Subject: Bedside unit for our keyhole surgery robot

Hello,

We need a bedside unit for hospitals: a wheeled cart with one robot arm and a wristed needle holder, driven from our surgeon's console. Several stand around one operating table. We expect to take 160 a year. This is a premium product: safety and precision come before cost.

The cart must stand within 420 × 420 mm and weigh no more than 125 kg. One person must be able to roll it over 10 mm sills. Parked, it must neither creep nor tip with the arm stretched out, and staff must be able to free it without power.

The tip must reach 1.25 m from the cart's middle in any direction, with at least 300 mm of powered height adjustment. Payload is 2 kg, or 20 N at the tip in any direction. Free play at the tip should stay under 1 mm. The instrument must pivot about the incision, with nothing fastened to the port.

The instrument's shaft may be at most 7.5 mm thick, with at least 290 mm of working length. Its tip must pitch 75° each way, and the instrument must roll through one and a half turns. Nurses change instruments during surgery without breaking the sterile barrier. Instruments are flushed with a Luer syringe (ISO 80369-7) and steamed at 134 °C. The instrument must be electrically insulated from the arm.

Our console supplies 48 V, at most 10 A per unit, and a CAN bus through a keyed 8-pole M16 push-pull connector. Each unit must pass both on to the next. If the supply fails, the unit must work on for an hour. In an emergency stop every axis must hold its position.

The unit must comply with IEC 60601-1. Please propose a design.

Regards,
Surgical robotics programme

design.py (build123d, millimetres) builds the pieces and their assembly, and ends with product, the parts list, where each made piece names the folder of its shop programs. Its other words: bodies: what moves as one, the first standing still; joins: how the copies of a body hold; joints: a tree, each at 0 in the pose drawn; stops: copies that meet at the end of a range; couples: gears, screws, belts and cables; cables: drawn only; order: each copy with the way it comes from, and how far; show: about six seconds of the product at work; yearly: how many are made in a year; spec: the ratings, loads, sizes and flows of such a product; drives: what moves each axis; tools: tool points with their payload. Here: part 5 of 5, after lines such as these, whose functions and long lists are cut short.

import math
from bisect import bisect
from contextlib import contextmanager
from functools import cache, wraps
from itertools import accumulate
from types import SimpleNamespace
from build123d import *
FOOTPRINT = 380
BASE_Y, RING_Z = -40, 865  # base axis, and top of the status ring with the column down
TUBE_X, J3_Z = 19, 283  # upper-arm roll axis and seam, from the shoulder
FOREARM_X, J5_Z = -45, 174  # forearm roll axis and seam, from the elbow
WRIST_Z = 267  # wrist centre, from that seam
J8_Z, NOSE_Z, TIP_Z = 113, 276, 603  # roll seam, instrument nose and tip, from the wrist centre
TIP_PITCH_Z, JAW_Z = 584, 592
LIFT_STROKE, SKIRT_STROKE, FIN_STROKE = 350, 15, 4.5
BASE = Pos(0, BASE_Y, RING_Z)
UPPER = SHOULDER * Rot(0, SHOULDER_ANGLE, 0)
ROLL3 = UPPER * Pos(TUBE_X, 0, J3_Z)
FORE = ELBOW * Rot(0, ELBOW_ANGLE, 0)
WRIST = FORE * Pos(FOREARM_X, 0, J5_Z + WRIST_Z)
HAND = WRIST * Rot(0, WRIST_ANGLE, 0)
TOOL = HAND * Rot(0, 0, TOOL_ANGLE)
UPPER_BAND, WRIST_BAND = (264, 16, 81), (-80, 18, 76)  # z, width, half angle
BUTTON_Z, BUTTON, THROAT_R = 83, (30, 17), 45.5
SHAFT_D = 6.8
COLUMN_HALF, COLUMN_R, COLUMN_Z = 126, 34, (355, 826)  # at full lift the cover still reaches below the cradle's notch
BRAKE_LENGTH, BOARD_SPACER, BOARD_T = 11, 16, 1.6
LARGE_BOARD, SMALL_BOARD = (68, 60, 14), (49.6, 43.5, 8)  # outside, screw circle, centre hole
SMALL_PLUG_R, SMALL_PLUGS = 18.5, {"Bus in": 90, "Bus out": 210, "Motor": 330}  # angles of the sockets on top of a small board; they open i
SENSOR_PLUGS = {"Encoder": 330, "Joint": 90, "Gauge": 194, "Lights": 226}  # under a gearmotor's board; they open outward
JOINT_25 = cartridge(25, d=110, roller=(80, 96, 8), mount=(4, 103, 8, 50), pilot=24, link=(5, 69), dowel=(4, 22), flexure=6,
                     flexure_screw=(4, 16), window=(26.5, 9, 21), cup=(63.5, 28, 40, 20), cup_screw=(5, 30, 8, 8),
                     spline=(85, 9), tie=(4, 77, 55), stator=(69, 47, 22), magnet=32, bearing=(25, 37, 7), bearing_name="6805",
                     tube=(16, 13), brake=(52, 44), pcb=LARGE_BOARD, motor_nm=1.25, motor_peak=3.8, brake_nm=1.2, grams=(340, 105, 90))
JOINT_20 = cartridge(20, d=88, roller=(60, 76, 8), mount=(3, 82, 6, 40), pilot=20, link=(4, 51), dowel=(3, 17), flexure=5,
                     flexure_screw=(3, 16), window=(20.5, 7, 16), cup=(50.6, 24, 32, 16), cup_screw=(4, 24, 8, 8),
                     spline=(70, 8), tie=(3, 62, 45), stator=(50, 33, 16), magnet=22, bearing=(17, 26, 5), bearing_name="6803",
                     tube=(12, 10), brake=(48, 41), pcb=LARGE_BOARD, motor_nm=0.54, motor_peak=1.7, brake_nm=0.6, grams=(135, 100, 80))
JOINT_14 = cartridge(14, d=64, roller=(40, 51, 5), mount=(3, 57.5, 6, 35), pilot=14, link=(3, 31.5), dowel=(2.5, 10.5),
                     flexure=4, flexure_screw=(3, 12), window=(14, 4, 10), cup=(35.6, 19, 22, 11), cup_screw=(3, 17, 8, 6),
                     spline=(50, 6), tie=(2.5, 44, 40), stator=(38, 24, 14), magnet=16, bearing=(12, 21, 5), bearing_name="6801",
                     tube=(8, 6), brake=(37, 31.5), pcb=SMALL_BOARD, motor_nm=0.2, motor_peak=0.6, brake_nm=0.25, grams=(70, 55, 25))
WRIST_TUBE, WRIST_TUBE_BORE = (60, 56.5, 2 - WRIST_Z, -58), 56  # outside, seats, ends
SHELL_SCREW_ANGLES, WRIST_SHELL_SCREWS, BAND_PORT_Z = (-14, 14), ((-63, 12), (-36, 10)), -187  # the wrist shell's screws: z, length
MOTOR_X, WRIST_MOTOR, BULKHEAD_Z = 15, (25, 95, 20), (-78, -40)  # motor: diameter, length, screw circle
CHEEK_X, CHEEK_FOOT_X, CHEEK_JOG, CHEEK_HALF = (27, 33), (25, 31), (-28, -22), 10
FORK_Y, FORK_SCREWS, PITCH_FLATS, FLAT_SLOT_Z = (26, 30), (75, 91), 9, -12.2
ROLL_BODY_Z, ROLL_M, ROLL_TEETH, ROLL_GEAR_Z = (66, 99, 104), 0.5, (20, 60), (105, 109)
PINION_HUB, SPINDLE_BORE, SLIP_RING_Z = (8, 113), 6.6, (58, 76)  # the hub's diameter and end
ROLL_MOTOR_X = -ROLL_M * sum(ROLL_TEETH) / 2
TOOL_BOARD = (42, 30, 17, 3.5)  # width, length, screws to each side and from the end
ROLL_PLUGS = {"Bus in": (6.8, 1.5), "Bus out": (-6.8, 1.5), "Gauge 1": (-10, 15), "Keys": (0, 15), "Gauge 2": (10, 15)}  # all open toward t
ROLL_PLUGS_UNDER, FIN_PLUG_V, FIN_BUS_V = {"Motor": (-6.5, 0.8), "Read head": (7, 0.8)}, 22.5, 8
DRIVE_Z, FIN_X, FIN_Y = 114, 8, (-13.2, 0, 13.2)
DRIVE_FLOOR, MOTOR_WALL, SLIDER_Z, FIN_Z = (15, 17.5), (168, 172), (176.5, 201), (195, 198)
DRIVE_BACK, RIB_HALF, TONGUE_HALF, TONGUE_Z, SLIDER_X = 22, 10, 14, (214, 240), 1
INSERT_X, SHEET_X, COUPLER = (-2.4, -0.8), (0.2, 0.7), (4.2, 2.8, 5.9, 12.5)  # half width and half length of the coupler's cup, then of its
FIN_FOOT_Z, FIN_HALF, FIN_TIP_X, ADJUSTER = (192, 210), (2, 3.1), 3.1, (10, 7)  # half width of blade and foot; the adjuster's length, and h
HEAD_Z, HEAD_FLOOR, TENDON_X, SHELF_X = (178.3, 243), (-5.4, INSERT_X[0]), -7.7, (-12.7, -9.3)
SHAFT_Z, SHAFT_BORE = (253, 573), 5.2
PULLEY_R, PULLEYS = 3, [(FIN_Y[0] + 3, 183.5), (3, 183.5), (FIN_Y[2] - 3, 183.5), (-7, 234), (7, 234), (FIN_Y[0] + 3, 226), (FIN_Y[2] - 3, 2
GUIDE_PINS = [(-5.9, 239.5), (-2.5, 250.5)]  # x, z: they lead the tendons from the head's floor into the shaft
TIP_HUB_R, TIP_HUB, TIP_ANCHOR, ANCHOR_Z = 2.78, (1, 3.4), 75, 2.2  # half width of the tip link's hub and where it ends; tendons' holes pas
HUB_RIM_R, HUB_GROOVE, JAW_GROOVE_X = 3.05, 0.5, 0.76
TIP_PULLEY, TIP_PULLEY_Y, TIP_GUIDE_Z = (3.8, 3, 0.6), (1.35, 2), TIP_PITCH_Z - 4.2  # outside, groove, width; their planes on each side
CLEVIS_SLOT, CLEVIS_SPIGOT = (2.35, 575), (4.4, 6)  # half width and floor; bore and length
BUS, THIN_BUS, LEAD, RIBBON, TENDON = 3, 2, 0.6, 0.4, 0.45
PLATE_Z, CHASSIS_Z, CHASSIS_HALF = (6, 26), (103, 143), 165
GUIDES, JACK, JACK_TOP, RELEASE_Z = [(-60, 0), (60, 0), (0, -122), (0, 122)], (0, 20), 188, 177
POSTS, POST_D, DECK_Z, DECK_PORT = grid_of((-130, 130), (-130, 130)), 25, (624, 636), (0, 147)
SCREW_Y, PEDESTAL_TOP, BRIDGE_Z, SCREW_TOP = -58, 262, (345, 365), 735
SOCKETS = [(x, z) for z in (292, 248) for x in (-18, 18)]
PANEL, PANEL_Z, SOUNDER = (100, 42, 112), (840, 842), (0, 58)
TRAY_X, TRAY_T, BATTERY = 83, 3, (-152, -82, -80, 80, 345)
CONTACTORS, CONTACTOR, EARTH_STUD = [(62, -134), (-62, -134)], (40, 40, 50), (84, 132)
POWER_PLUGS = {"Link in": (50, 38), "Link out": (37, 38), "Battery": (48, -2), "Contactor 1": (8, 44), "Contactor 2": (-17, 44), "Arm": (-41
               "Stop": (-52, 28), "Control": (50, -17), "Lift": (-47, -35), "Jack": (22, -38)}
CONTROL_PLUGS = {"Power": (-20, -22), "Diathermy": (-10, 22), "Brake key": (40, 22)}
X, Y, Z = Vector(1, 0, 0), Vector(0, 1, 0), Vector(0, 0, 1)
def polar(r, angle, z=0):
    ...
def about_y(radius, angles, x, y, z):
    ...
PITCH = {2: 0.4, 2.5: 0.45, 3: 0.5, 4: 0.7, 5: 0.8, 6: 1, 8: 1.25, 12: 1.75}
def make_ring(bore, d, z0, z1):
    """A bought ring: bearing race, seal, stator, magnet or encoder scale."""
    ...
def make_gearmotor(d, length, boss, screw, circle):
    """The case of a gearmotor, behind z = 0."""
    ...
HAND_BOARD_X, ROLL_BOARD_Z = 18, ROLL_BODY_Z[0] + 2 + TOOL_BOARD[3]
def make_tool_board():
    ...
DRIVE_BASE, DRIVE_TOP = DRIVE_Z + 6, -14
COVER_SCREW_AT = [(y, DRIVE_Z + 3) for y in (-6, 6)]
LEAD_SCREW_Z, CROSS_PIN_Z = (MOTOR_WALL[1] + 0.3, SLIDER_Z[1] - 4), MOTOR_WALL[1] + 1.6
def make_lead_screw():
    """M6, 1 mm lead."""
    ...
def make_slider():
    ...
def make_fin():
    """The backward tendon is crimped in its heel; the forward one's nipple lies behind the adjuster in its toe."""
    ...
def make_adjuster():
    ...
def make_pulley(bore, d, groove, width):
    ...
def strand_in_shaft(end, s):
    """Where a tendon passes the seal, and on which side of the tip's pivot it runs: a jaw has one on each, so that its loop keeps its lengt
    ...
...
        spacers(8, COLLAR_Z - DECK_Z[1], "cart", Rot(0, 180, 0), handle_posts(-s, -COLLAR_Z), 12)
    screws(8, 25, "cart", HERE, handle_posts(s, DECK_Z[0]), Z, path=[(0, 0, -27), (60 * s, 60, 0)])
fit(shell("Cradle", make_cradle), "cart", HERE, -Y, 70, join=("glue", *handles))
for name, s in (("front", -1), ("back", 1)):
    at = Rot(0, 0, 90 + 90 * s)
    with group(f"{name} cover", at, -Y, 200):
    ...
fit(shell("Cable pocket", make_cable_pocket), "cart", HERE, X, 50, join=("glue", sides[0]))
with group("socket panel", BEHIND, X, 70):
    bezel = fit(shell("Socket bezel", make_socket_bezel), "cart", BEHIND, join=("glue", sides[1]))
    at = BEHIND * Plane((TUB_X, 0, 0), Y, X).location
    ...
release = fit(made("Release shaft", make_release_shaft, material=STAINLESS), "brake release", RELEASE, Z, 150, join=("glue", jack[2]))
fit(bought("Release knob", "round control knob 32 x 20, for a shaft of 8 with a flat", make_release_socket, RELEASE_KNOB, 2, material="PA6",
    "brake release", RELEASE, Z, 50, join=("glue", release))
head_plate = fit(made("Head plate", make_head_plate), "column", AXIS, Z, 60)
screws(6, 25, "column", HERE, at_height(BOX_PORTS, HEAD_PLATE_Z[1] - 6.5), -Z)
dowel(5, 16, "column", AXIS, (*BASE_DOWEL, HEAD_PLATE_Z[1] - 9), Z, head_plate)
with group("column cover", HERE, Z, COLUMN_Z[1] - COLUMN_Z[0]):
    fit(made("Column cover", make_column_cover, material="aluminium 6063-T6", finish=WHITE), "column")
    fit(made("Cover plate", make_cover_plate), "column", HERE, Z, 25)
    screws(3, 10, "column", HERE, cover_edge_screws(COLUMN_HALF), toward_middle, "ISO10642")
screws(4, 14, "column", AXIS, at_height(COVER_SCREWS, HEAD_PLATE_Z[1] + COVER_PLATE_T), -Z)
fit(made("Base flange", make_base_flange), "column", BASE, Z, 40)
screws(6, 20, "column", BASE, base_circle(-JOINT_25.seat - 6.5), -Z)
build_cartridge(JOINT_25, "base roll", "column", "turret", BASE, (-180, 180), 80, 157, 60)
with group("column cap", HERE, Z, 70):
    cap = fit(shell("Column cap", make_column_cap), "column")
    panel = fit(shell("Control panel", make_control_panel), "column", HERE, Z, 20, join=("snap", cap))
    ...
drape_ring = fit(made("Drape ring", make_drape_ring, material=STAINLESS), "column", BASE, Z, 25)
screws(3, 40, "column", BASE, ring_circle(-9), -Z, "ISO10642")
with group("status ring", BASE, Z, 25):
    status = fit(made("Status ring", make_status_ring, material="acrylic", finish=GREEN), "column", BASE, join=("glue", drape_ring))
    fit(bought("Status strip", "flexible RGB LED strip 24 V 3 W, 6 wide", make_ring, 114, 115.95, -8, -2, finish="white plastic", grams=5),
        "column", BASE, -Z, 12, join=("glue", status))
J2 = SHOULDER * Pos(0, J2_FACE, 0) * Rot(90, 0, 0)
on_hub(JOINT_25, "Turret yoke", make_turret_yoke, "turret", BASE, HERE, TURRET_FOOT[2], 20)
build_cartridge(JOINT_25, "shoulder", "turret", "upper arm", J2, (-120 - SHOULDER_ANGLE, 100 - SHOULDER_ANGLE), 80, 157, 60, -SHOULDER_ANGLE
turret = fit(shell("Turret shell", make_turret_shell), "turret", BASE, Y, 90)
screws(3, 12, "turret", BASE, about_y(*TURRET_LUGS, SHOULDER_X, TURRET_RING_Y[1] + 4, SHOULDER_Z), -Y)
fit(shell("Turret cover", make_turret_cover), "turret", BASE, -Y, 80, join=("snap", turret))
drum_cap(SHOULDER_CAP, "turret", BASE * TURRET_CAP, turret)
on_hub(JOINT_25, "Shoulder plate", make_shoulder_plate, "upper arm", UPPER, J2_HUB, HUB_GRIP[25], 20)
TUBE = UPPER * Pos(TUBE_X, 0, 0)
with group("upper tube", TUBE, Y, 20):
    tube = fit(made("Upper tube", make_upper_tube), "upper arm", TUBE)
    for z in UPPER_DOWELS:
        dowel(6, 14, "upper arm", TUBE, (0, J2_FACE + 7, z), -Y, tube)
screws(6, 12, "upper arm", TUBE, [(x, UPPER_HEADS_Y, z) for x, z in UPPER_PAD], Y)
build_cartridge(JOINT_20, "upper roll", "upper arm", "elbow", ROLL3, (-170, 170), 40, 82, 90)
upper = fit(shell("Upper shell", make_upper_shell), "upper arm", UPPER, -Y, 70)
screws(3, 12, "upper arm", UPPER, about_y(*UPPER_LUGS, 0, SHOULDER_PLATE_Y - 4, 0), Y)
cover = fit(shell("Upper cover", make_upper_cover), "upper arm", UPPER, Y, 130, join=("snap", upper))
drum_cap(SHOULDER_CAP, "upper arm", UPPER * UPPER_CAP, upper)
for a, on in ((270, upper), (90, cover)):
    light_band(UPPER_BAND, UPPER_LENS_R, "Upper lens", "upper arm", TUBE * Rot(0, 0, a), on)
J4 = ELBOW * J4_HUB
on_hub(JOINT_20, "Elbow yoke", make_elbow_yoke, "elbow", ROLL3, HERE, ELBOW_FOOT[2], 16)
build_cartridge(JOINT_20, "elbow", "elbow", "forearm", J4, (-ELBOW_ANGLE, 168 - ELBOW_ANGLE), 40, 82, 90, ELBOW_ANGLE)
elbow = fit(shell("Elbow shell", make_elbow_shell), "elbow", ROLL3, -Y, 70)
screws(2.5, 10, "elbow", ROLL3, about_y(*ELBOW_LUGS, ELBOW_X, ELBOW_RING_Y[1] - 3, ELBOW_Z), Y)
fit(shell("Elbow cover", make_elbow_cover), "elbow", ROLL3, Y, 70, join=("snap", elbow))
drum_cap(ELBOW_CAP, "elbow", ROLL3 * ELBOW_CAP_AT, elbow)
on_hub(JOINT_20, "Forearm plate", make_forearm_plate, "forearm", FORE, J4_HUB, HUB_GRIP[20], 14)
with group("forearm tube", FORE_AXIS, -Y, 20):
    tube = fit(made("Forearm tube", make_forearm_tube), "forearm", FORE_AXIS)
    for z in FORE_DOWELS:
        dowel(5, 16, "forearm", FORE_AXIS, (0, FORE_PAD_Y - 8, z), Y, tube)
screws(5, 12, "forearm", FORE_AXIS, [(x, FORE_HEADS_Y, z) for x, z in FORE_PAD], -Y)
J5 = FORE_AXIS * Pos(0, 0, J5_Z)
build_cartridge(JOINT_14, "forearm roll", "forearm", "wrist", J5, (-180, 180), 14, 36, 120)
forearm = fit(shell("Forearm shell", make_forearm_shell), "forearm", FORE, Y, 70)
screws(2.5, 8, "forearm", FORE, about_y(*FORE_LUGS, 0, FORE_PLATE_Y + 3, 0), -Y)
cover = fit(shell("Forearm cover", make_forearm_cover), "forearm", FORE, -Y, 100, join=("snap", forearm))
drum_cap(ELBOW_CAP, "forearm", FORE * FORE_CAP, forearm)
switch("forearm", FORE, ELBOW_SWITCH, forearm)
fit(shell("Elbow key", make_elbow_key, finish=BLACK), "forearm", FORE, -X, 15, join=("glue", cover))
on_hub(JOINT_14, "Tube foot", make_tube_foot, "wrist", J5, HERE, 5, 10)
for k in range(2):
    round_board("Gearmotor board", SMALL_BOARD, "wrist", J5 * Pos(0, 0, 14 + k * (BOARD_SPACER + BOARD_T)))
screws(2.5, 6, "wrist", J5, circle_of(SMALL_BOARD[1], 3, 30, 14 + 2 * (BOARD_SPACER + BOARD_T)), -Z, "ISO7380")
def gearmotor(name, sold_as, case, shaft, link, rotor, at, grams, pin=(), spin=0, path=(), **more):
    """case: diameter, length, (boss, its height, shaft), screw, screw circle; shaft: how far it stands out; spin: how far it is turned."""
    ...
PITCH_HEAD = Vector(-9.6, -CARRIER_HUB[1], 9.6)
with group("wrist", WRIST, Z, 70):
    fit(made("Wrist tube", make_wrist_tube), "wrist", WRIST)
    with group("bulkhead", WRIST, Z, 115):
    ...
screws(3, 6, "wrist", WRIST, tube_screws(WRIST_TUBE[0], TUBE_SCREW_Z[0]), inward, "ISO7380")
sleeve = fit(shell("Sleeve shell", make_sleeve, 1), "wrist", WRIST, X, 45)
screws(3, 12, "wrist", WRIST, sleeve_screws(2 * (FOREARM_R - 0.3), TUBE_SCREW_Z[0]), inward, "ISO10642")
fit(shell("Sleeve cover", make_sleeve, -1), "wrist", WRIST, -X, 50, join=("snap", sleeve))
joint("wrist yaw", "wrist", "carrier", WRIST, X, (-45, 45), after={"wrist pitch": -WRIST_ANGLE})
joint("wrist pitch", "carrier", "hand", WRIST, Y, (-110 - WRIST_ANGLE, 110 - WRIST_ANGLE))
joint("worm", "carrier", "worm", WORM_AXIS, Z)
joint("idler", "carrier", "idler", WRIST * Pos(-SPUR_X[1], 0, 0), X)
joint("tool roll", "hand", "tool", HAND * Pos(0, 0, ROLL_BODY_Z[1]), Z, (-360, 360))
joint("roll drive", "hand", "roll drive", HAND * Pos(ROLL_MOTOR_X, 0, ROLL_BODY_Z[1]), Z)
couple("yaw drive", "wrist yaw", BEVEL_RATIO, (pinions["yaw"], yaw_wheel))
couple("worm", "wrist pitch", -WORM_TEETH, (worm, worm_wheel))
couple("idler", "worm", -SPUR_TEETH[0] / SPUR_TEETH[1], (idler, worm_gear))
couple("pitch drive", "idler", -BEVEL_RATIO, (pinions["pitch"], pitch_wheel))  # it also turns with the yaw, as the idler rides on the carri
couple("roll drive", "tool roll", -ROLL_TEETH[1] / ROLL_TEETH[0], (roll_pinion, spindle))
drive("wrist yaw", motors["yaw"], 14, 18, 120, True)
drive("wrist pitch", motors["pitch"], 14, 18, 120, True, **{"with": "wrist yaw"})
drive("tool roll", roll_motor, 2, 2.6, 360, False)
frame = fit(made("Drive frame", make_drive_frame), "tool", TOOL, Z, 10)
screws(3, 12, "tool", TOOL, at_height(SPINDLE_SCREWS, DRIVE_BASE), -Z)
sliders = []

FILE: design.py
for k, y in enumerate(FIN_Y, 1):
    at, name, rotor = TOOL * Pos(FIN_X, y, 0), f"fin {k}", f"fin screw {k}"
    motor = gearmotor("Fin motor", "brushless geared motor 13, 24 V 25 W, 47000 rpm, planetary 26:1, with Hall sensors and thrust bearing",
                      (13, 34, (8, 4, 3), 0, 0), 8.3, "tool", rotor, at * Pos(0, 0, MOTOR_WALL[0]), 28,
                      (1.02, CROSS_PIN_Z - MOTOR_WALL[0]), path=[(0, 0, -8.6), (-40, 0, 0)], threads=male(8, 0.75, 0, 4))
    with group(f"{name} slider", at, path=[(0, 0, 4.2), (-30, 0, 0)]):
        sliders.append(fit(made("Slider", make_slider, material=BRONZE,
                                threads=[{"male": False, "d": 6, "pitch": 1, "from": [0, 0, SLIDER_Z[0]], "to": [0, 0, SLIDER_Z[0] + 12]}]), name, at))
        lead = fit(made("Lead screw", make_lead_screw, material=STAINLESS, threads=male(6, 1, LEAD_SCREW_Z[0] + 2, LEAD_SCREW_Z[1])), rotor, at, -Z, 25)
    pin = bought("Spring pin", "spring pin ISO 8752 1 x 4", make_ring, 0.5, 1.04, -2, 2, material="spring steel")
    fit(pin, rotor, at, -X, 10, Plane((0, 0, CROSS_PIN_Z), z_dir=X).location, ("press", lead))
    joint(name, "tool", name, at * Pos(0, 0, SLIDER_Z[0]), Z, (-FIN_STROKE, FIN_STROKE), "slide",
          **{1: {"after": {"fin 3": -FIN_STROKE}}, 3: {"after": {"fin 1": FIN_STROKE}}}.get(k, {}))
    joint(rotor, "tool", rotor, at * Pos(0, 0, MOTOR_WALL[0]), Z)
    couple(rotor, name, -360, (lead, sliders[-1]))
    drive(name, motor, 150, 180, 30, False)
    STOPS += [{"joint": name, "at": end, "between": [sliders[-1], frame]} for end in (-FIN_STROKE, FIN_STROKE)]
FIN_BOARD = TOOL * Plane((DRIVE_TOP, 0, DRIVE_Z + 3.5), -Y, -X).location
fit(made("Tool board", make_tool_board, material="FR4", finish="green plastic"), "tool", FIN_BOARD, Z, 20)
screws(2.5, 6, "tool", FIN_BOARD, [(s * TOOL_BOARD[2], 0, BOARD_T) for s in (-1, 1)], -Z, "ISO7380")
drive_cover = fit(shell("Drive cover", make_drive_cover), "tool", TOOL, Z, 130)
screws(2.5, 10, "tool", TOOL, [(DRIVE_BACK + 5, y, z) for y, z in COVER_SCREW_AT], -X)
drape_cap = fit(sterile("Drape cap", make_drape_cap), "tool", TOOL, Z, 110, join=("snap", drive_cover))
with group("drape insert", TOOL, -X, 20):
    insert = fit(sterile("Drape insert", make_drape_insert), "tool", TOOL, join=("press", frame))
    for k, y in enumerate(FIN_Y, 1):
        fit(sterile("Drape coupler", make_coupler), f"fin {k}", TOOL * Pos(0, y, 0), X, 10, join=("press", sliders[k - 1]))
    fit(made("Drape sheet", make_drape_sheet, material="stainless steel 304", finish="stainless steel"), "tool", TOOL, X, 15,
        Plane((SHEET_X[0], 0, sum(FIN_Z) / 2), Y, X).location, ("glue", insert))

# Instrument: its glue is a steam-proof epoxy
with group("instrument", TOOL, -X, 50):
    head = fit(sterile("Instrument head", make_head), "tool", TOOL)
    for (x, z), path in zip(GUIDE_PINS, ([(-20, 0, 0)], [(0, 0, -4.9), (-25, 0, 0)])):
        fit(bought("Dowel 3x10", "ISO2338 3x10", make_ring, 0, 3, 0, 10), "tool", TOOL, at=Plane((x, -5, z), z_dir=Y).location, join=("glue", head), path=path)
    for y, z in PULLEYS:
        pulley = bought("Pulley", "miniature cable pulley 6.6 x 3, bore 3", make_pulley, 3.05, 2 * PULLEY_R + 0.6, 2 * PULLEY_R - TENDON, 3, material="steel")
        fit(pulley, "tool", TOOL, at=Plane((TENDON_X + 1.5, y, z), z_dir=-X).location, path=[(0, 0, FIN_FOOT_Z[z > FIN_Z[0]] - z), (-25, 0, 0)])
        dowel(3, 10, "tool", TOOL, (SHELF_X[0] + 10, y, z), -X, head, "glue")
    for k, y in enumerate(FIN_Y, 1):
        with group(f"fin {k}", TOOL, -X, 30):
            at = TOOL * Pos(0, y, 0)
            fit(made("Fin", make_fin, material=STAINLESS), f"fin {k}", at)
            adjuster = bought("Tendon adjuster", "hollow rope adjuster M2.5 x 10, stainless, hexagon 3.5", make_adjuster,
                              material=STAINLESS, threads=male(2.5, PITCH[2.5], 0, -ADJUSTER[0]))
            fit(adjuster, f"fin {k}", at, Z, 10, Pos(TENDON_X, 0, FIN_FOOT_Z[1] + ADJUSTER[0] - ADJUSTER[1]))
    for name, s in (("Latch right", 1), ("Latch left", -1)):
        latch = sterile(name, make_latch, s, finish="#15161c plastic")
        JOINS.append([fit(latch, "tool", TOOL, join=("glue", head), path=[(0, -1.5 * s, 0), (-25, 0, 0)]), drape_cap, "snap"])
    fit(sterile("Instrument lid", make_head_lid), "tool", TOOL, -X, 25, join=("glue", head))
    tube = bought("Instrument shaft", "precision tube 6.8 x 0.8, stainless 304 hard-drawn with a black insulating coat, cut to length", make_ring,
                  SHAFT_BORE, SHAFT_D, *SHAFT_Z, material="stainless steel 304", finish="#15161c plastic")
    shaft = fit(tube, "tool", TOOL, Z, 35, join=("glue", head))
    # It keeps the patient's gas and blood out of the shaft
    fit(bought("Tendon seal", "silicone septum 5.8 x 3, pierced by the tendons", make_tendon_seal, material="silicone", finish="white rubber"),
        "tool", TOOL, Z, 17, join=("press", shaft))
    clevis = fit(made("Clevis", make_clevis, material="stainless steel 420"), "tool", TOOL, Z, 10, join=("glue", shaft))
    tip_pulley = bought("Tip pulley", "miniature cable pulley 3.8 x 0.6, bore 2", make_pulley, 2.03, *TIP_PULLEY, material="steel")
    for z in (TIP_GUIDE_Z, TIP_PITCH_Z):
        if z == TIP_PITCH_Z:
            link = fit(made("Tip link", make_tip_link, material=STAINLESS), "tip", TOOL, Z, 10)
        for y in (*TIP_PULLEY_Y, *(-y for y in TIP_PULLEY_Y)):
            fit(tip_pulley, "tool", TOOL, X, 8, Plane((0, y - TIP_PULLEY[2] / 2, z), z_dir=Y).location)
        fit(bought("Tip pin", "needle roller DIN 5402 2 x 6.3, stainless", make_ring, 0, 2, -3.15, 3.15, material="stainless steel 420"),
            "tool", TOOL, Y, 9, Plane((0, 0, z), z_dir=Y).location, ("press", clevis))
    for k, a in ((1, 0), (2, 180)):
        fit(made("Jaw", make_jaw, material="stainless steel 420"), f"jaw {k}", TOOL * Rot(0, 0, a), Y, 10)
    dowel(2, 5, "tip", TOOL, (-2.5, 0, JAW_Z), X, link)
TIP_RATIO = math.degrees(1 / (TIP_HUB_R + TENDON / 2))
joint("tip pitch", "tool", "tip", TOOL * Pos(0, 0, TIP_PITCH_Z), Y, (-FIN_STROKE * TIP_RATIO, FIN_STROKE * TIP_RATIO))
couple("tip pitch", "fin 2", TIP_RATIO, cable=True)
for k, fin in ((1, 1), (2, 3)):
    joint(f"jaw {k}", "tip", f"jaw {k}", TOOL * Pos(0, 0, JAW_Z), -X, (-FIN_STROKE * TIP_RATIO, FIN_STROKE * TIP_RATIO))
    couple(f"jaw {k}", f"fin {fin}", TIP_RATIO, cable=True)  # pitch pays out one tendon and takes in the other, 0.03 a degree: the controller adds that to the fin

# ---- Electrics
# Link: a limiter on the power board keeps the inlet's current, for the unit itself and for what it passes on, to 15 A.
# Rails: 48 V from the console's link socket or the battery, fused at 10 A on the power board. Two contactors in series pass it to the lift, to the floor
#   brake's jack and, through 7.5 A, to the arm; behind them a converter makes 24 V for the four tool motors (3 A fuse). Ahead of them lie the control board
#   and a standby rail of 24 V 0.6 A for all logic, encoders and lights, so that no count is lost in a stop. 12 V (gates) and 3.3 V are made on the boards.
# Stop key: each of its two contacts feeds one contactor's coil, through a cable of their own: all drives are cut, all brakes close. The power board's controller
#   and the control board's monitor can each drop one contactor too. They close only after the resume key, once both mirror contacts have been seen
#   closed and a resistor has charged the drives' capacitors.
# Base roll, shoulder, upper roll, elbow (joint boards, 6 A peak) and forearm roll (wrist board, 3 A): the board behind each cartridge drives its
#   motor (red cable) and brake (red and black leads), reads its torque gauge (yellow), and reads both encoder scales from its own inner face.
# Wrist pitch and yaw: the lower and the upper gearmotor board (3 A) each drive a motor with its brake (red) and a light band, and read that motor's encoder (blue),
#   a cheek's gauge, and the pitch read head or the yaw sensor (yellow). Their leads lie in a loop, so that they are plugged in before the tube goes over the boards.
# Tool roll: the roll board, which also reads the roll's read head, the fork's gauges and the wrist keys. Fins: the tool board. Each motor has a three-phase
#   driver of 1 A and one lead, with its Hall sensors. The fins are homed on their stops at power-up, with no instrument on.
# Lift motor with its brake and absolute encoder, and the floor brake's jack: the power board. Brake key and diathermy relay: the control board,
#   where the key's plug has two poles and the relay's three, so that they can't be swapped.
# Other panel keys, sounder and status ring: the base joint's board. Upper light bands: the upper roll's board; their leads are laid before the shells go on,
#   and end in a plug behind each lens. Elbow key: the wrist board.
# The bus is eight loose PTFE wires in a braid, which twists: 48 V 2 x 0.25 mm2, return 2 x 0.35, 24 V 0.25, standby and the CAN pair 0.08. Each board has an inlet
#   and an outlet; a length is threaded through its hollow shaft before its contacts go into their housing. A flat cable crosses the wrist, and a slip ring the tool roll.
# A CAN bridge on the power board parts the arm from the chain of units. The arm's pair is closed with 120 ohms at the bridge and on the tool board,
#   and the chain's in the console and by a plug in the last unit's free link socket.
# Earth comes from the link sockets, and so their panel, to a stud on the chassis; the bus's braid takes it on to each link. The drape's plastic couplers and insert
#   insulate the instrument from the arm. Diathermy only passes the cart's relay: its lead hangs outside the arm.
BOARD_X, RELAY_X, AISLE_X = TRAY_X + TRAY_T + 8 + BOARD_T, TRAY_X + TRAY_T + 28, 118  # the cart's boards, the diathermy unit, and the free way in front of them


def to_plug(name, out=0, along=0):
    """From the aisle into a socket of the power board or the control board; along: from the socket's middle to the lead's pole."""
    (y, v), z = (POWER_PLUGS[name], POWER_AT) if name in POWER_PLUGS else (CONTROL_PLUGS[name], CONTROL_AT)
    return (AISLE_X + out, y + along, z + v), (BOARD_X, y + along, z + v)


for (x, z), name in zip(SOCKETS[:2], ("Link in", "Link out")):
    cable(BUS, "black", ("cart", HERE, (-x, TUB_X - 20, z), (-x, 110.2, z), (AISLE_X, 110.2, z - 36 * (x > 0)),
                         (AISLE_X, POWER_PLUGS[name][0] + 20, POWER_AT + 30), *to_plug(name)))
for (x, z), h in zip(SOCKETS[2:], (8, -8)):
    cable(BUS, "blue", ("cart", HERE, (-x, TUB_X - 20, z), (-x, 110.2, z), (RELAY_X - 14, 110.2, z - 30 * (x > 0)),
                        (RELAY_X - 14, 80, DIATHERMY_AT + h), (RELAY_X - 14, 48, DIATHERMY_AT + h)))
cable(THIN_BUS, "green", ("cart", HERE, (-SOCKETS[0][0], TUB_X - 20, SOCKETS[0][1] - 4), (-SOCKETS[0][0], 111.5, SOCKETS[0][1] - 4), (56, 122, 270),
                          (56, EARTH_STUD[1], CHASSIS_Z[1] + 2), (EARTH_STUD[0] - 15, EARTH_STUD[1], CHASSIS_Z[1] + 2)))
for colour, z, along in (("red", 194.5, -3), ("black", 197.5, 3)):
    cable(3, colour, ("cart", HERE, (-110, BATTERY[3], z), (-110, 114, z), (AISLE_X - 4, 114, z), (AISLE_X, 80, z), *to_plug("Battery", along=along)))
for k, (x, y) in enumerate(CONTACTORS, 1):
    z = POWER_AT + 64 - 10 * k
    pair(3, ("cart", HERE, (x, y, CHASSIS_Z[1] + CONTACTOR[2]), (x, y, z), (92, y + 14, z), (AISLE_X, -80, z), *to_plug(f"Contactor {k}")))
cable(BUS, "black", ("cart", HERE, (10, SCREW_Y, PEDESTAL_TOP - 105), (10, SCREW_Y, 147.5),
                     (60, SCREW_Y, 147.5), (70, -84, 150), (AISLE_X, -84, 160), *to_plug("Lift")))
cable(BUS, "black", ("cart", HERE, (30, JACK[1], 172), (77, JACK[1], 172), (77, 82, 160), (AISLE_X - 8, 82, 160), (AISLE_X, 50, 160), *to_plug("Jack")))
cable(BUS, "grey", ("cart", HERE, *to_plug("Control")[::-1], *to_plug("Power")))
cable(THIN_BUS, "grey", ("cart", HERE, (RELAY_X, -10, DIATHERMY_AT), (AISLE_X + 2.5, -10, DIATHERMY_AT), *to_plug("Diathermy", 2.5)))
pair(1.2, ("cart", HERE, Vector(BRAKE_KEY) - Y * 8.7, (*DECK_PORT, BRAKE_KEY[2]), (*DECK_PORT, COLUMN_Z[0] - 10),
           (AISLE_X - 10, 100, COLUMN_Z[0] - 10), (AISLE_X - 10, 60, 340), *to_plug("Brake key")))

# The lift's stroke comes out of a loop that hangs between the column and the tray
BASE_BOARD_Z = RING_Z - JOINT_25.board - BOARD_T
cable(BUS, "grey", ("cart", HERE, *to_plug("Arm", 2)[::-1], (AISLE_X, -30, 395), (AISLE_X - 2, -28, 425), (77, 12, 425), (77, 12, 210)),
      ("column", HERE, (77, -20, 210), (77, -20, COLUMN_PORTS[0][2] - 12), (56, -20, COLUMN_PORTS[0][2] + 16),
       (56, -20, 722), (22, -50, 738), (22, -50, BASE_BOARD_Z)))


def up_the_column(k):
    """From the base joint's board out through the column's upper port, and up beside the mast."""
    y, z = -24 + 4 * (k % 3), 738 + 4 * (k // 3)
    return (12 + 3 * (k % 3), -18 - 3 * (k // 3), BASE_BOARD_Z), (12 + 3 * (k % 3), -18 - 3 * (k // 3),
            z + 8), (60, y, z), (82 + 2 * k, y, z), (82 + 2 * k, 60, 790), (82 + 2 * k, 60, 816 + k)


for k, (name, (x, y, _)) in enumerate(PANEL_KEYS.items()):
    if name == "Stop key":
        cable(BUS, "red", ("cart", HERE, *to_plug("Stop", 2)[::-1], (AISLE_X, -36, 395), (AISLE_X - 2, -28, 430), (77, 16, 430), (77, 16, 206)),
              ("column", HERE, (77, -24, 206), (77, -40, 520), (77, -40, 640), (78, 50, 770), (78, 60, 816), (x, y, 816), (x, y, PANEL_Z[1] - 9)))
    else:
        pair(LEAD, ("column", HERE, *up_the_column(k), (x, y, 816 + k), (x, y, PANEL_Z[1] - 9)))
pair(LEAD, ("column", HERE, *up_the_column(6), (*SOUNDER, 822), (*SOUNDER, PANEL_Z[0] - 6)))
pair(LEAD, ("column", HERE, *up_the_column(5), (0, 40, 826)), ("column", BASE, (0, 55.8, -39), (0, 55.8, -7), (0, 56.6, -3)))


def through(s, d, fixed, output, at, socket):
    """From a bus socket on the back of a cartridge's board into its cable tube, and out at the hub."""
    z, x, r = -s.board - BOARD_T, d / 2 + 0.5 - s.tube[1] / 2, s.pcb[0] / 2 - 12
    return (fixed, at * Rot(0, 0, socket), (r, 0, z - d / 2), (x, 0, z - d - 2), (x, 0, -s.motor_back)), (output, at, (0, 0, -s.flexure_back))


def onto(s, link, at, angle, socket):
    """Along a cartridge's motor, and round its brake to a bus socket of its board."""
    r = s.spline[0] / 2 + 4
    around = [polar(39, angle + (socket - angle) * k / 3, -s.motor_back - 4 - 3 * k) for k in (1, 2)]
    return link, at, polar(r, angle, 17 - s.motor_back), polar(r, angle, -s.motor_back - 1), *around, polar(28, socket, -s.board)


cable(BUS, "grey", *through(JOINT_25, BUS, "column", "turret", BASE, 90), ("turret", BASE, (0, 0, 22), (0, 36, 40), (-20, 36, 70)), onto(JOINT_25, "turret", J2, 255, 330))
cable(BUS, "grey", *through(JOINT_25, BUS, "turret", "upper arm", J2, 90),
      ("upper arm", UPPER, (0, -68, 0), (-14, -64, 48), (-8, -50, 68), (-8, -42, 92), (TUBE_X - 8, -20, 91),
       (TUBE_X - 8, -20, 120), (TUBE_X + 21, -12, 165), (TUBE_X + 21, -12, J3_Z - JOINT_20.board - BOARD_T)))
cable(BUS, "grey", *through(JOINT_20, BUS, "upper arm", "elbow", ROLL3, 90), ("elbow", ROLL3, (0, 0, 18), (6, -19, 46)), onto(JOINT_20, "elbow", J4, 135, 90))
cable(BUS, "grey", *through(JOINT_20, BUS, "elbow", "forearm", J4, 330),
      ("forearm", FORE, (0, 53, 0), (-26, 50, 32), (-68, 50, 31), (-66, 26, 32), (FOREARM_X, 14, 42), (FOREARM_X, 14, J5_Z - JOINT_14.board - BOARD_T)))
WRIST_BOARD_Z = [14 + BOARD_SPACER + k * (BOARD_SPACER + BOARD_T) - WRIST_Z for k in range(2)]  # their undersides, from the wrist centre
TOP_BOARD_Z = WRIST_BOARD_Z[1] + BOARD_T
MOTOR_END, RIM_GAP_R = BULKHEAD_Z[0] - WRIST_MOTOR[1], (SMALL_BOARD[0] + WRIST_TUBE_BORE) / 4
PITCH_BOARD, YAW_BOARD = WRIST_BOARD_Z


def top_socket(board, name):
    return polar(SMALL_PLUG_R - 3, SMALL_PLUGS[name], board + BOARD_T + 1.6)


def service_loop(r, angle, z):
    """One turn round the inside of the wrist tube, which ends at the angle."""
    return [polar(r, angle + 60 * k, z - k / 2) for k in range(1, 7)]


def to_sensor_socket(board, name, r, z):
    """After its loop, past the boards' rim to a socket under one of them."""
    angle = SENSOR_PLUGS[name]
    return *service_loop(r, angle - 40, z), polar(RIM_GAP_R, angle, TOP_BOARD_Z + 6), polar(RIM_GAP_R, angle, board - 2.2), polar(SMALL_PLUG_R + 3, angle, board - 2.2)


def down_the_wrist(angle):
    """Through the bulkhead's middle, and between the two motors."""
    return "wrist", WRIST, polar(1.9, angle, BULKHEAD_Z[1] + 2.5), polar(1.9, angle, MOTOR_END - 4)


cable(BUS, "grey", *through(JOINT_14, BUS, "forearm", "wrist", J5, 180 - SMALL_PLUGS["Bus out"]), ("wrist", WRIST, (0, 0, PITCH_BOARD + 13), top_socket(PITCH_BOARD, "Bus in")))
cable(BUS, "grey", ("wrist", WRIST, top_socket(PITCH_BOARD, "Bus out"), (0, -1, PITCH_BOARD + 7), (0, -1, YAW_BOARD + 11), top_socket(YAW_BOARD, "Bus in")))
for s, board, z in ((1, YAW_BOARD, MOTOR_END - 32), (-1, PITCH_BOARD, MOTOR_END - 27)):
    x, down = s * MOTOR_X, [polar(8, 305, board + 7)] if s > 0 else [polar(RIM_GAP_R, 305, h) for h in (TOP_BOARD_Z + 8, board + 8)]
    cable(THIN_BUS, "red", ("wrist", WRIST, (x, 0, MOTOR_END), (x, 0, MOTOR_END - 18), *service_loop(22, 250, z), *down, top_socket(board, "Motor")))
    cable(1.2, "blue", ("wrist", WRIST, (x, 5, MOTOR_END), (x, 5, MOTOR_END - 10), *to_sensor_socket(board, "Encoder", 17, z + 8)))
    contacts = polar(SMALL_PLUG_R - 0.5, SENSOR_PLUGS["Lights"], board - 2.2)
    pair(LEAD, ("wrist", WRIST, contacts, *reversed(to_sensor_socket(board, "Lights", 24 + s, BAND_PORT_Z - 4)), (s * 23, 1.7, BAND_PORT_Z),
                (s * 32, 1.7, BAND_PORT_Z), (s * 31, 7, BAND_PORT_Z + 15), (s * 32, 7, WRIST_BAND[0] - 3)))
for s, y, z, angle, socket in ((1, 2, -24, 30, (YAW_BOARD, "Gauge")), (-1, 3.5, -9, 90, (YAW_BOARD, "Joint")), (-1, 2, -24, 150, (PITCH_BOARD, "Gauge"))):
    x, foot = s * (CHEEK_X[1] + 0.5), s * (CHEEK_FOOT_X[1] + 0.5)
    cable(LEAD, "yellow", ("wrist", WRIST, (x, y, z), (x, y, -29), (foot, y + 2, -30.6), (foot, 11, -32 - y / 2), (s * 23, 14, -39.2), (s * 8, 14, -39.2), (s * 5, 4, -37)),
          (*down_the_wrist(angle), *to_sensor_socket(*socket, 13 + angle / 30, MOTOR_END - 8)))
cable(LEAD, "yellow", ("carrier", WRIST, PITCH_HEAD - 1.5 * Y, (-12.5, -20.3, 6), (-12.5, -20.3, 0)), ("wrist", WRIST, (-6, -19, -17), (2, -8, -26)),
      (*down_the_wrist(210), *to_sensor_socket(PITCH_BOARD, "Joint", 20, MOTOR_END - 8)))
ARM_Y = FORK_Y[1] + 0.4


def into_roll_board(name, aside=0):
    """From the wrist's side; the leads of the second row pass over the first."""
    (y, v), top = {**ROLL_PLUGS, **ROLL_PLUGS_UNDER}[name], HAND_BOARD_X + BOARD_T
    x, y = top + 1.2 if name in ROLL_PLUGS else HAND_BOARD_X - 1.5, y + aside
    return [*[(x, y, 62)] * (v < 5), *[(top + 3.4, y, z) for z in (62, ROLL_BOARD_Z + v - 8)] * (v > 5), (x, y, ROLL_BOARD_Z + v - 3)]


cable(RIBBON, "#c87a2a", ("hand", HAND, *into_roll_board("Bus in")[::-1], (13, 20, 62), (9.3, 29.3, 59), (6, ARM_Y, 56), (0, ARM_Y, 48),
                          (0, ARM_Y, 20), (-7, ARM_Y, 6), (-7, ARM_Y, -6), (0, ARM_Y, FLAT_SLOT_Z), (0, 22, FLAT_SLOT_Z)),
      ("wrist", WRIST, (-8, 21, -17), (6, 19, -17), (0, 10, -28)),
      (*down_the_wrist(330), *service_loop(11, 150, MOTOR_END - 30), polar(8, SMALL_PLUGS["Bus out"], TOP_BOARD_Z + 3), top_socket(YAW_BOARD, "Bus out")))

# Roll unit and fin drives
cable(1.2, "red", ("hand", HAND, (ROLL_MOTOR_X, 0, ROLL_BODY_Z[1] - 34), (ROLL_MOTOR_X, 0, 59), (-8, -15, 59), (10, -14, 59), *into_roll_board("Motor")))
for s, name in ((-1, "Gauge 1"), (1, "Gauge 2")):
    cable(LEAD, "yellow", ("hand", HAND, (0, s * (FORK_Y[0] - 0.2), 56), (2, s * 21, 57), (11, s * 18, 61), *into_roll_board(name)))
cable(LEAD, "yellow", ("hand", HAND, (2, 13.3, ROLL_BODY_Z[0] - 0.8), (12, 13, ROLL_BODY_Z[0] - 2), *into_roll_board("Read head")))
for a, way, aside in zip(KEY_ANGLES, ([(12, -24, BUTTON_Z), (12, -23, 63)], [(19, 23, 72), (19, 20, 62)], [(-26, 12, BUTTON_Z), (-18, 17, 62), (11, 16, 62)]), (-2, 2, 0)):
    pair(LEAD, ("hand", HAND, polar(KEY_R - 0.1 - SWITCH[1], a + KEY_SWITCH, BUTTON_Z), *way, *into_roll_board("Keys", aside)))
cable(THIN_BUS, "grey", ("hand", HAND, *into_roll_board("Bus out")[::-1], (HAND_BOARD_X - 2, ROLL_PLUGS["Bus out"][0], 52), (0, 0, 49.8), (0, 0, SLIP_RING_Z[0])))
FIN_BOARD_Z = DRIVE_Z + TOOL_BOARD[3]
cable(THIN_BUS, "grey", ("tool", TOOL, (0, 0, SLIP_RING_Z[1]), (0, 0, 139), (DRIVE_TOP + 1.2, 0, 139), (DRIVE_TOP + 1.2, 0, FIN_BOARD_Z + FIN_BUS_V + 3)))
for y in FIN_Y:
    cable(1.2, "red", ("tool", TOOL, (FIN_X, y + 3, MOTOR_WALL[0] - 34), (FIN_X, y + 3, 129.5), (-3, y + 3, 129.5), (-8, y + 3, 150),
                       (DRIVE_TOP - 3, y, 150), (DRIVE_TOP - 3, y, FIN_BOARD_Z + FIN_PLUG_V + 3)))

# Upper light bands and the elbow key
for s in (-1, 1):
    pair(LEAD, ("upper arm", TUBE, (0, s * 45, UPPER_BAND[0] - 3), (0, s * 45, 170), (0, s * 28, 170), (0, s * 28, J3_Z - JOINT_20.board - BOARD_T)))
pair(LEAD, ("forearm", FORE, ELBOW_SWITCH.position, (FOREARM_X - 14, 0, ELBOW_KEY_Z), (FOREARM_X - 14, 0, J5_Z - JOINT_14.board - BOARD_T)))

# Tendons, of tungsten rope that breaks at 330 N, set to 75 N by the adjusters: each fin pulls one forward and, round a pulley, one backward.
# Their ends are crimped in the hubs' holes. A jaw's tendons cross over between guide pulley and pivot pulley, and so stay in their grooves as the tip pitches.
TIP_ROPE_R, HUB_ROPE_R = (TIP_PULLEY[1] + TENDON) / 2, TIP_HUB_R + TENDON / 2
CROSSING = TIP_ROPE_R * math.tan(math.asin(2 * TIP_ROPE_R / (TIP_PITCH_Z - TIP_GUIDE_Z)) / 2)
ROUND_HUB = [*about_y(HUB_ROPE_R / math.cos(math.radians(TIP_ANCHOR / 4)), (TIP_ANCHOR / 4, TIP_ANCHOR * 3 / 4), 0, 0, TIP_PITCH_Z),
             *about_y(HUB_ROPE_R, (TIP_ANCHOR,), 0, 0, TIP_PITCH_Z)]

for k, (y, (py, pz), end) in enumerate(zip(FIN_Y, PULLEYS, ("jaw 1", "tip", "jaw 2")), 1):
    side, (x2, z2), (x3, z3), inner = (-1, 1, 1)[k - 1], *GUIDE_PINS, PULLEYS[4][0] - PULLEY_R
    forward = [(y, PULLEYS[-1][1] + 1.9), (side * inner, PULLEYS[4][1] - 1.9), (side * (inner - 0.1), z2 + 0.5)] if y else [(0, z2 + 0.5)]
    backward = [(py + (y - py) * c, pz - PULLEY_R * n) for c, n in ((1, 0.41), (0.41, 1), (-0.41, 1), (-1, 0.41))] + [(side * (2.3 if y else 1.5), z2 + 0.5)]
    for s, z, corners, lane in ((1, FIN_FOOT_Z[1], forward, 2), (-1, FIN_FOOT_Z[0], backward, 1.2)):
        u, v, across = strand_in_shaft(end, s)
        way = [*((TENDON_X, *c) for c in corners), (x3 + 1.8, side * lane if y else -0.4 * s, z3 - 0.5), (u, v, SHAFT_Z[1] - 14), (u, v, CLEVIS_SLOT[1] + 0.3)]
        if end == "tip":
            last = [("tip", TOOL, (across * HUB_ROPE_R, 0, TIP_PITCH_Z - 0.3), *((across * q[0], 0, q[2]) for q in ROUND_HUB))]
        else:
            x, plane = across * TIP_ROPE_R, -s * TIP_PULLEY_Y[end == "jaw 2"]
            way += [(-x, plane, TIP_GUIDE_Z - 0.3), (-x, plane, TIP_GUIDE_Z + CROSSING), (x, plane, TIP_PITCH_Z - CROSSING)]
            last = [("tip", TOOL, (x, plane, TIP_PITCH_Z + 1.3), (x * 0.7 - side * 0.25, -s * 2.1, TIP_PITCH_Z + TIP_HUB[1] + 0.2)),
                    (end, TOOL, *((-side * JAW_GROOVE_X, -s * HUB_ROPE_R, JAW_Z + h) for h in (-1.6, ANCHOR_Z)))]
        cable(TENDON, "steel", (f"fin {k}", TOOL, (TENDON_X, y, z)), ("tool", TOOL, *way), *last)


def copies(name):
    make, size, _ = KINDS[name]
    return [place * make(*size) for place in PLACES[name]]


def listing(name):
    """A piece's entry; a bought unit lists the tapped holes that it comes with."""
    make, size, entry = KINDS[name]
    if make not in (make_jack_rod, make_lift_motor, make_gearmotor):
        return entry
    own = [{"male": False, "d": h.d, "pitch": h.pitch, "from": list(h.at), "to": list(h.at + h.way * h.depth)}
           for h in make(*size).features if h.kind == "tapped"]
    return {**entry, "threads": entry.get("threads", []) + own}


if __name__ == "__main__":
    assembly = Compound(children=[
        *copies("Chassis"),  # Chassis
        *copies("Guide bush"),  # Guide bush
        *copies("Brake jack"),  # Brake jack
        *copies("Brake jack rod"),  # Brake jack rod
        *copies("Brake jack sleeve"),  # Brake jack sleeve
        *copies("Cap screw M5x16"),  # Cap screw M5x16
        *copies("Mast"),  # Mast
        *copies("Cap screw M8x12"),  # Cap screw M8x12
        *copies("Cap screw M8x60"),  # Cap screw M8x60
        *copies("Post"),  # Post
        *copies("Rail"),  # Rail
        *copies("Cap screw M5x20"),  # Cap screw M5x20
        *copies("Pedestal"),  # Pedestal
        *copies("Cap screw M5x50"),  # Cap screw M5x50
        *copies("Castor stem"),  # Castor stem
        *copies("Castor"),  # Castor
        *copies("Brake plate"),  # Brake plate
        *copies("Guide post"),  # Guide post
        *copies("Countersunk screw M8x35"),  # Countersunk screw M8x35
        *copies("Skirt"),  # Skirt
        *copies("Foot strip"),  # Foot strip
        *copies("Stop washer"),  # Stop washer
        *copies("Cap screw M8x16"),  # Cap screw M8x16
        *copies("Thrust housing"),  # Thrust housing
        *copies("Bearing 6001 outer"),  # Bearing 6001 outer
        *copies("Bearing 6001 inner"),  # Bearing 6001 inner
        *copies("Ball screw"),  # Ball screw
        *copies("Bearing spacer"),  # Bearing spacer
        *copies("Spacer washer"),  # Spacer washer
        *copies("Thin nut M12"),  # Thin nut M12
        *copies("Lift motor"),  # Lift motor
        *copies("Lift motor shaft"),  # Lift motor shaft
        *copies("Cap screw M4x18"),  # Cap screw M4x18
        *copies("Ball nut"),  # Ball nut
        *copies("Nut bridge"),  # Nut bridge
        *copies("Shim"),  # Shim
        *copies("Column"),  # Column
        *copies("Grommet 22x4"),  # Grommet 22x4
        *copies("Rail block"),  # Rail block
        *copies("Cap screw M5x18"),  # Cap screw M5x18
        *copies("Cap screw M6x16"),  # Cap screw M6x16
        *copies("Stop plate"),  # Stop plate
        *copies("Cap screw M8x20"),  # Cap screw M8x20
        *copies("Battery"),  # Battery
        *copies("Cap screw M5x12"),  # Cap screw M5x12
        *copies("Contactor"),  # Contactor
        *copies("Earth lug"),  # Earth lug
        *copies("Cap screw M5x10"),  # Cap screw M5x10
        *copies("Tray"),  # Tray
        *copies("Spacer M3x8"),  # Spacer M3x8
        *copies("Power board"),  # Power board
        *copies("Button screw M3x6"),  # Button screw M3x6
        *copies("Control board"),  # Control board
        *copies("Diathermy unit"),  # Diathermy unit
        *copies("Deck"),  # Deck
        *copies("Grommet 9x12"),  # Grommet 9x12
        *copies("Cap screw M8x25"),  # Cap screw M8x25
        *copies("Handle right"),  # Handle right
        *copies("Spacer M8x120"),  # Spacer M8x120
        *copies("Handle left"),  # Handle left
        *copies("Cradle"),  # Cradle
        *copies("Body front"),  # Body front
        *copies("Top shell front"),  # Top shell front
        *copies("Magnet holder"),  # Magnet holder
        *copies("Cover magnet"),  # Cover magnet
        *copies("Countersunk screw M4x12"),  # Countersunk screw M4x12
        *copies("Bumper band"),  # Bumper band
        *copies("Body back"),  # Body back
        *copies("Top shell back"),  # Top shell back
        *copies("Brake key"),  # Brake key
        *copies("Key nut M19"),  # Key nut M19
        *copies("Cable pocket"),  # Cable pocket
        *copies("Socket bezel"),  # Socket bezel
        *copies("Release label"),  # Release label
        *copies("Socket panel"),  # Socket panel
        *copies("Link socket"),  # Link socket
        *copies("Thin nut M16"),  # Thin nut M16
        *copies("Diathermy socket"),  # Diathermy socket
        *copies("Tapping screw 2.9x9.5"),  # Tapping screw 2.9x9.5
        *copies("Release shaft"),  # Release shaft
        *copies("Release knob"),  # Release knob
        *copies("Head plate"),  # Head plate
        *copies("Cap screw M6x25"),  # Cap screw M6x25
        *copies("Dowel 5x16"),  # Dowel 5x16
        *copies("Column cover"),  # Column cover
        *copies("Cover plate"),  # Cover plate
        *copies("Countersunk screw M3x10"),  # Countersunk screw M3x10
        *copies("Cap screw M4x14"),  # Cap screw M4x14
        *copies("Base flange"),  # Base flange
        *copies("Cap screw M6x20"),  # Cap screw M6x20
        *copies("Gear housing 25"),  # Gear housing 25
        *copies("Hub 25"),  # Hub 25
        *copies("Dowel 4x16"),  # Dowel 4x16
        *copies("Bearing RA80 outer"),  # Bearing RA80 outer
        *copies("Bearing RA80 inner"),  # Bearing RA80 inner
        *copies("Cable tube 25"),  # Cable tube 25
        *copies("Flexure 25"),  # Flexure 25
        *copies("Strain gauge"),  # Strain gauge
        *copies("Cap screw M4x16"),  # Cap screw M4x16
        *copies("Flexspline 25"),  # Flexspline 25
        *copies("Cap screw M5x8"),  # Cap screw M5x8
        *copies("Circular spline 25"),  # Circular spline 25
        *copies("Motor housing 25"),  # Motor housing 25
        *copies("Bearing 6805 outer"),  # Bearing 6805 outer
        *copies("Bearing 6805 inner"),  # Bearing 6805 inner
        *copies("Stator 25"),  # Stator 25
        *copies("Rotor shaft 25"),  # Rotor shaft 25
        *copies("Rotor 25"),  # Rotor 25
        *copies("End plate 25"),  # End plate 25
        *copies("Grommet 3.5x8.5"),  # Grommet 3.5x8.5
        *copies("Wave generator 25"),  # Wave generator 25
        *copies("Cap screw M4x55"),  # Cap screw M4x55
        *copies("Brake 25"),  # Brake 25
        *copies("Brake disc 25"),  # Brake disc 25
        *copies("Button screw M2.5x16"),  # Button screw M2.5x16
        *copies("Motor scale 25"),  # Motor scale 25
        *copies("Strain relief 25"),  # Strain relief 25
        *copies("Joint scale 25"),  # Joint scale 25
        *copies("Spacer M2.5x16"),  # Spacer M2.5x16
        *copies("Joint board"),  # Joint board
        *copies("Button screw M2.5x6"),  # Button screw M2.5x6
        *copies("Retainer 25"),  # Retainer 25
        *copies("Seal 25"),  # Seal 25
        *copies("Cap screw M4x50"),  # Cap screw M4x50
        *copies("Column cap"),  # Column cap
        *copies("Control panel"),  # Control panel
        *copies("Orientation key"),  # Orientation key
        *copies("Key nut M40"),  # Key nut M40
        *copies("Height key"),  # Height key
        *copies("Key nut M12"),  # Key nut M12
        *copies("Stop key"),  # Stop key
        *copies("Key nut M22"),  # Key nut M22
        *copies("Sleep key"),  # Sleep key
        *copies("Key nut M14"),  # Key nut M14
        *copies("Resume key"),  # Resume key
        *copies("Sounder"),  # Sounder
        *copies("Drape ring"),  # Drape ring
        *copies("Countersunk screw M3x40"),  # Countersunk screw M3x40
        *copies("Status ring"),  # Status ring
        *copies("Status strip"),  # Status strip
        *copies("Turret yoke"),  # Turret yoke
        *copies("Turret shell"),  # Turret shell
        *copies("Cap screw M3x12"),  # Cap screw M3x12
        *copies("Turret cover"),  # Turret cover
        *copies("Shoulder cap"),  # Shoulder cap
        *copies("Shoulder plate"),  # Shoulder plate
        *copies("Upper tube"),  # Upper tube
        *copies("Dowel 6x14"),  # Dowel 6x14
        *copies("Cap screw M6x12"),  # Cap screw M6x12
        *copies("Gear housing 20"),  # Gear housing 20
        *copies("Hub 20"),  # Hub 20
        *copies("Dowel 3x12"),  # Dowel 3x12
        *copies("Bearing RA60 outer"),  # Bearing RA60 outer
        *copies("Bearing RA60 inner"),  # Bearing RA60 inner
        *copies("Cable tube 20"),  # Cable tube 20
        *copies("Flexure 20"),  # Flexure 20
        *copies("Cap screw M3x16"),  # Cap screw M3x16
        *copies("Flexspline 20"),  # Flexspline 20
        *copies("Cap screw M4x8"),  # Cap screw M4x8
        *copies("Circular spline 20"),  # Circular spline 20
        *copies("Motor housing 20"),  # Motor housing 20
        *copies("Bearing 6803 outer"),  # Bearing 6803 outer
        *copies("Bearing 6803 inner"),  # Bearing 6803 inner
        *copies("Stator 20"),  # Stator 20
        *copies("Rotor shaft 20"),  # Rotor shaft 20
        *copies("Rotor 20"),  # Rotor 20
        *copies("End plate 20"),  # End plate 20
        *copies("Grommet 3.5x6.5"),  # Grommet 3.5x6.5
        *copies("Wave generator 20"),  # Wave generator 20
        *copies("Cap screw M3x45"),  # Cap screw M3x45
        *copies("Brake 20"),  # Brake 20
        *copies("Brake disc 20"),  # Brake disc 20
        *copies("Motor scale 20"),  # Motor scale 20
        *copies("Strain relief 20"),  # Strain relief 20
        *copies("Joint scale 20"),  # Joint scale 20
        *copies("Retainer 20"),  # Retainer 20
        *copies("Seal 20"),  # Seal 20
        *copies("Cap screw M3x40"),  # Cap screw M3x40
        *copies("Upper shell"),  # Upper shell
        *copies("Upper cover"),  # Upper cover
        *copies("Upper lens"),  # Upper lens
        *copies("Upper lens strip"),  # Upper lens strip
        *copies("Elbow yoke"),  # Elbow yoke
        *copies("Elbow shell"),  # Elbow shell
        *copies("Cap screw M2.5x10"),  # Cap screw M2.5x10
        *copies("Elbow cover"),  # Elbow cover
        *copies("Elbow cap"),  # Elbow cap
        *copies("Forearm plate"),  # Forearm plate
        *copies("Forearm tube"),  # Forearm tube
        *copies("Gear housing 14"),  # Gear housing 14
        *copies("Hub 14"),  # Hub 14
        *copies("Dowel 2.5x10.0"),  # Dowel 2.5x10.0
        *copies("Bearing RA40 outer"),  # Bearing RA40 outer
        *copies("Bearing RA40 inner"),  # Bearing RA40 inner
        *copies("Cable tube 14"),  # Cable tube 14
        *copies("Flexure 14"),  # Flexure 14
        *copies("Flexspline 14"),  # Flexspline 14
        *copies("Cap screw M3x6"),  # Cap screw M3x6
        *copies("Circular spline 14"),  # Circular spline 14
        *copies("Motor housing 14"),  # Motor housing 14
        *copies("Bearing 6801 outer"),  # Bearing 6801 outer
        *copies("Bearing 6801 inner"),  # Bearing 6801 inner
        *copies("Stator 14"),  # Stator 14
        *copies("Rotor shaft 14"),  # Rotor shaft 14
        *copies("Rotor 14"),  # Rotor 14
        *copies("End plate 14"),  # End plate 14
        *copies("Wave generator 14"),  # Wave generator 14
        *copies("Cap screw M2.5x40"),  # Cap screw M2.5x40
        *copies("Brake 14"),  # Brake 14
        *copies("Brake disc 14"),  # Brake disc 14
        *copies("Motor scale 14"),  # Motor scale 14
        *copies("Strain relief 14"),  # Strain relief 14
        *copies("Joint scale 14"),  # Joint scale 14
        *copies("Wrist board"),  # Wrist board
        *copies("Retainer 14"),  # Retainer 14
        *copies("Seal 14"),  # Seal 14
        *copies("Cap screw M3x35"),  # Cap screw M3x35
        *copies("Forearm shell"),  # Forearm shell
        *copies("Cap screw M2.5x8"),  # Cap screw M2.5x8
        *copies("Forearm cover"),  # Forearm cover
        *copies("Dome switch"),  # Dome switch
        *copies("Elbow key"),  # Elbow key
        *copies("Tube foot"),  # Tube foot
        *copies("Cap screw M3x10"),  # Cap screw M3x10
        *copies("Gearmotor board"),  # Gearmotor board
        *copies("Wrist tube"),  # Wrist tube
        *copies("Bulkhead"),  # Bulkhead
        *copies("Needle bearing"),  # Needle bearing
        *copies("Yaw motor"),  # Yaw motor
        *copies("Yaw motor shaft"),  # Yaw motor shaft
        *copies("Drive shaft"),  # Drive shaft
        *copies("Drive pin"),  # Drive pin
        *copies("Gear guard"),  # Gear guard
        *copies("Bevel pinion"),  # Bevel pinion
        *copies("Pitch motor"),  # Pitch motor
        *copies("Pitch motor shaft"),  # Pitch motor shaft
        *copies("Carrier"),  # Carrier

        *copies("Worm"),  # Worm
        *copies("Thrust bearing shaft washer"),  # Thrust bearing shaft washer
        *copies("Thrust bearing housing washer"),  # Thrust bearing housing washer
        *copies("Worm bush"),  # Worm bush
        *copies("Worm spur"),  # Worm spur
        *copies("Worm wheel"),  # Worm wheel
        *copies("Pitch shaft"),  # Pitch shaft
        *copies("Key"),  # Key
        *copies("Pitch spacer"),  # Pitch spacer
        *copies("Pitch scale"),  # Pitch scale
        *copies("Read head"),  # Read head
        *copies("Idler"),  # Idler
        *copies("Plain bush 16x10"),  # Plain bush 16x10
        *copies("Pitch bevel wheel"),  # Pitch bevel wheel
        *copies("Yaw bevel wheel"),  # Yaw bevel wheel
        *copies("Visor"),  # Visor
        *copies("Countersunk screw M2.5x16"),  # Countersunk screw M2.5x16
        *copies("Thrust washer"),  # Thrust washer
        *copies("Cheek"),  # Cheek
        *copies("Plain bush 8x6"),  # Plain bush 8x6
        *copies("Yaw magnet"),  # Yaw magnet
        *copies("Yaw sensor"),  # Yaw sensor
        *copies("Fork arm"),  # Fork arm
        *copies("Large washer M4"),  # Large washer M4
        *copies("Button screw M4x8"),  # Button screw M4x8
        *copies("Roll body"),  # Roll body
        *copies("Spindle"),  # Spindle
        *copies("Slip ring"),  # Slip ring
        *copies("Roll scale"),  # Roll scale
        *copies("Roll motor"),  # Roll motor
        *copies("Roll motor shaft"),  # Roll motor shaft
        *copies("Cap screw M2x6"),  # Cap screw M2x6
        *copies("Roll pinion"),  # Roll pinion
        *copies("Set screw M2x3"),  # Set screw M2x3
        *copies("Spacer M2.5x10"),  # Spacer M2.5x10
        *copies("Roll board"),  # Roll board
        *copies("Countersunk screw M4x10"),  # Countersunk screw M4x10
        *copies("Hand shell"),  # Hand shell
        *copies("Countersunk screw M2.5x10"),  # Countersunk screw M2.5x10
        *copies("Hand cover"),  # Hand cover
        *copies("Wrist key"),  # Wrist key
        *copies("Wrist shell"),  # Wrist shell
        *copies("Countersunk screw M3x12"),  # Countersunk screw M3x12
        *copies("Wrist lens"),  # Wrist lens
        *copies("Wrist lens strip"),  # Wrist lens strip
        *copies("Grip"),  # Grip
        *copies("Sleeve shell"),  # Sleeve shell
        *copies("Sleeve cover"),  # Sleeve cover
        *copies("Drive frame"),  # Drive frame
        *copies("Fin motor"),  # Fin motor
        *copies("Fin motor shaft"),  # Fin motor shaft
        *copies("Slider"),  # Slider
        *copies("Lead screw"),  # Lead screw
        *copies("Spring pin"),  # Spring pin
        *copies("Tool board"),  # Tool board
        *copies("Drive cover"),  # Drive cover
        *copies("Drape cap"),  # Drape cap
        *copies("Drape insert"),  # Drape insert
        *copies("Drape coupler"),  # Drape coupler
        *copies("Drape sheet"),  # Drape sheet
        *copies("Instrument head"),  # Instrument head
        *copies("Dowel 3x10"),  # Dowel 3x10
        *copies("Pulley"),  # Pulley
        *copies("Fin"),  # Fin
        *copies("Tendon adjuster"),  # Tendon adjuster
        *copies("Latch right"),  # Latch right
        *copies("Latch left"),  # Latch left
        *copies("Instrument lid"),  # Instrument lid
        *copies("Instrument shaft"),  # Instrument shaft
        *copies("Tendon seal"),  # Tendon seal
        *copies("Clevis"),  # Clevis
        *copies("Tip pulley"),  # Tip pulley
        *copies("Tip pin"),  # Tip pin
        *copies("Tip link"),  # Tip link
        *copies("Jaw"),  # Jaw
        *copies("Dowel 2x5"),  # Dowel 2x5
    ])

product = {
    "name": "Bedside unit of a modular surgical robot",
    "yearly": 160,
    "pieces": {name: listing(name) for name in KINDS},
    "bodies": BODIES,
    "joins": JOINS,
    "joints": JOINTS,
    "couples": COUPLES,
    "stops": STOPS,
    "drives": DRIVES,
    "tools": [{"on": "Jaw-1", "at": point(TOOL, (0, 0, TIP_Z)), "payload_kg": 2}],
    "cables": CABLES,
    "order": ORDER,
    "show": [
        {"move": {"lift": 180, "base roll": -30, "shoulder": 30, "elbow": -10, "wrist pitch": -10}, "seconds": 1.6},
        {"move": {"shoulder": 50, "elbow": -25, "upper roll": 20, "forearm roll": -25, "wrist pitch": -25, "wrist yaw": 9, "fin 1": 1.5, "fin 3": -1.5},
         "seconds": 1.4},
        {"move": {"tool roll": 360, "fin 2": 3, "fin 1": 0, "fin 3": 0, "wrist yaw": -9, "upper roll": -15, "forearm roll": 20}, "seconds": 1.5},
        {"move": {name: 0 for name in ("lift", "base roll", "shoulder", "upper roll", "elbow",
                                       "forearm roll", "wrist yaw", "wrist pitch", "tool roll", "fin 2")}, "seconds": 1.8},
    ],
    "spec": {"size": [None, FOOTPRINT, None], "grams": 113000, "volts": 48, "watts": 400},
}
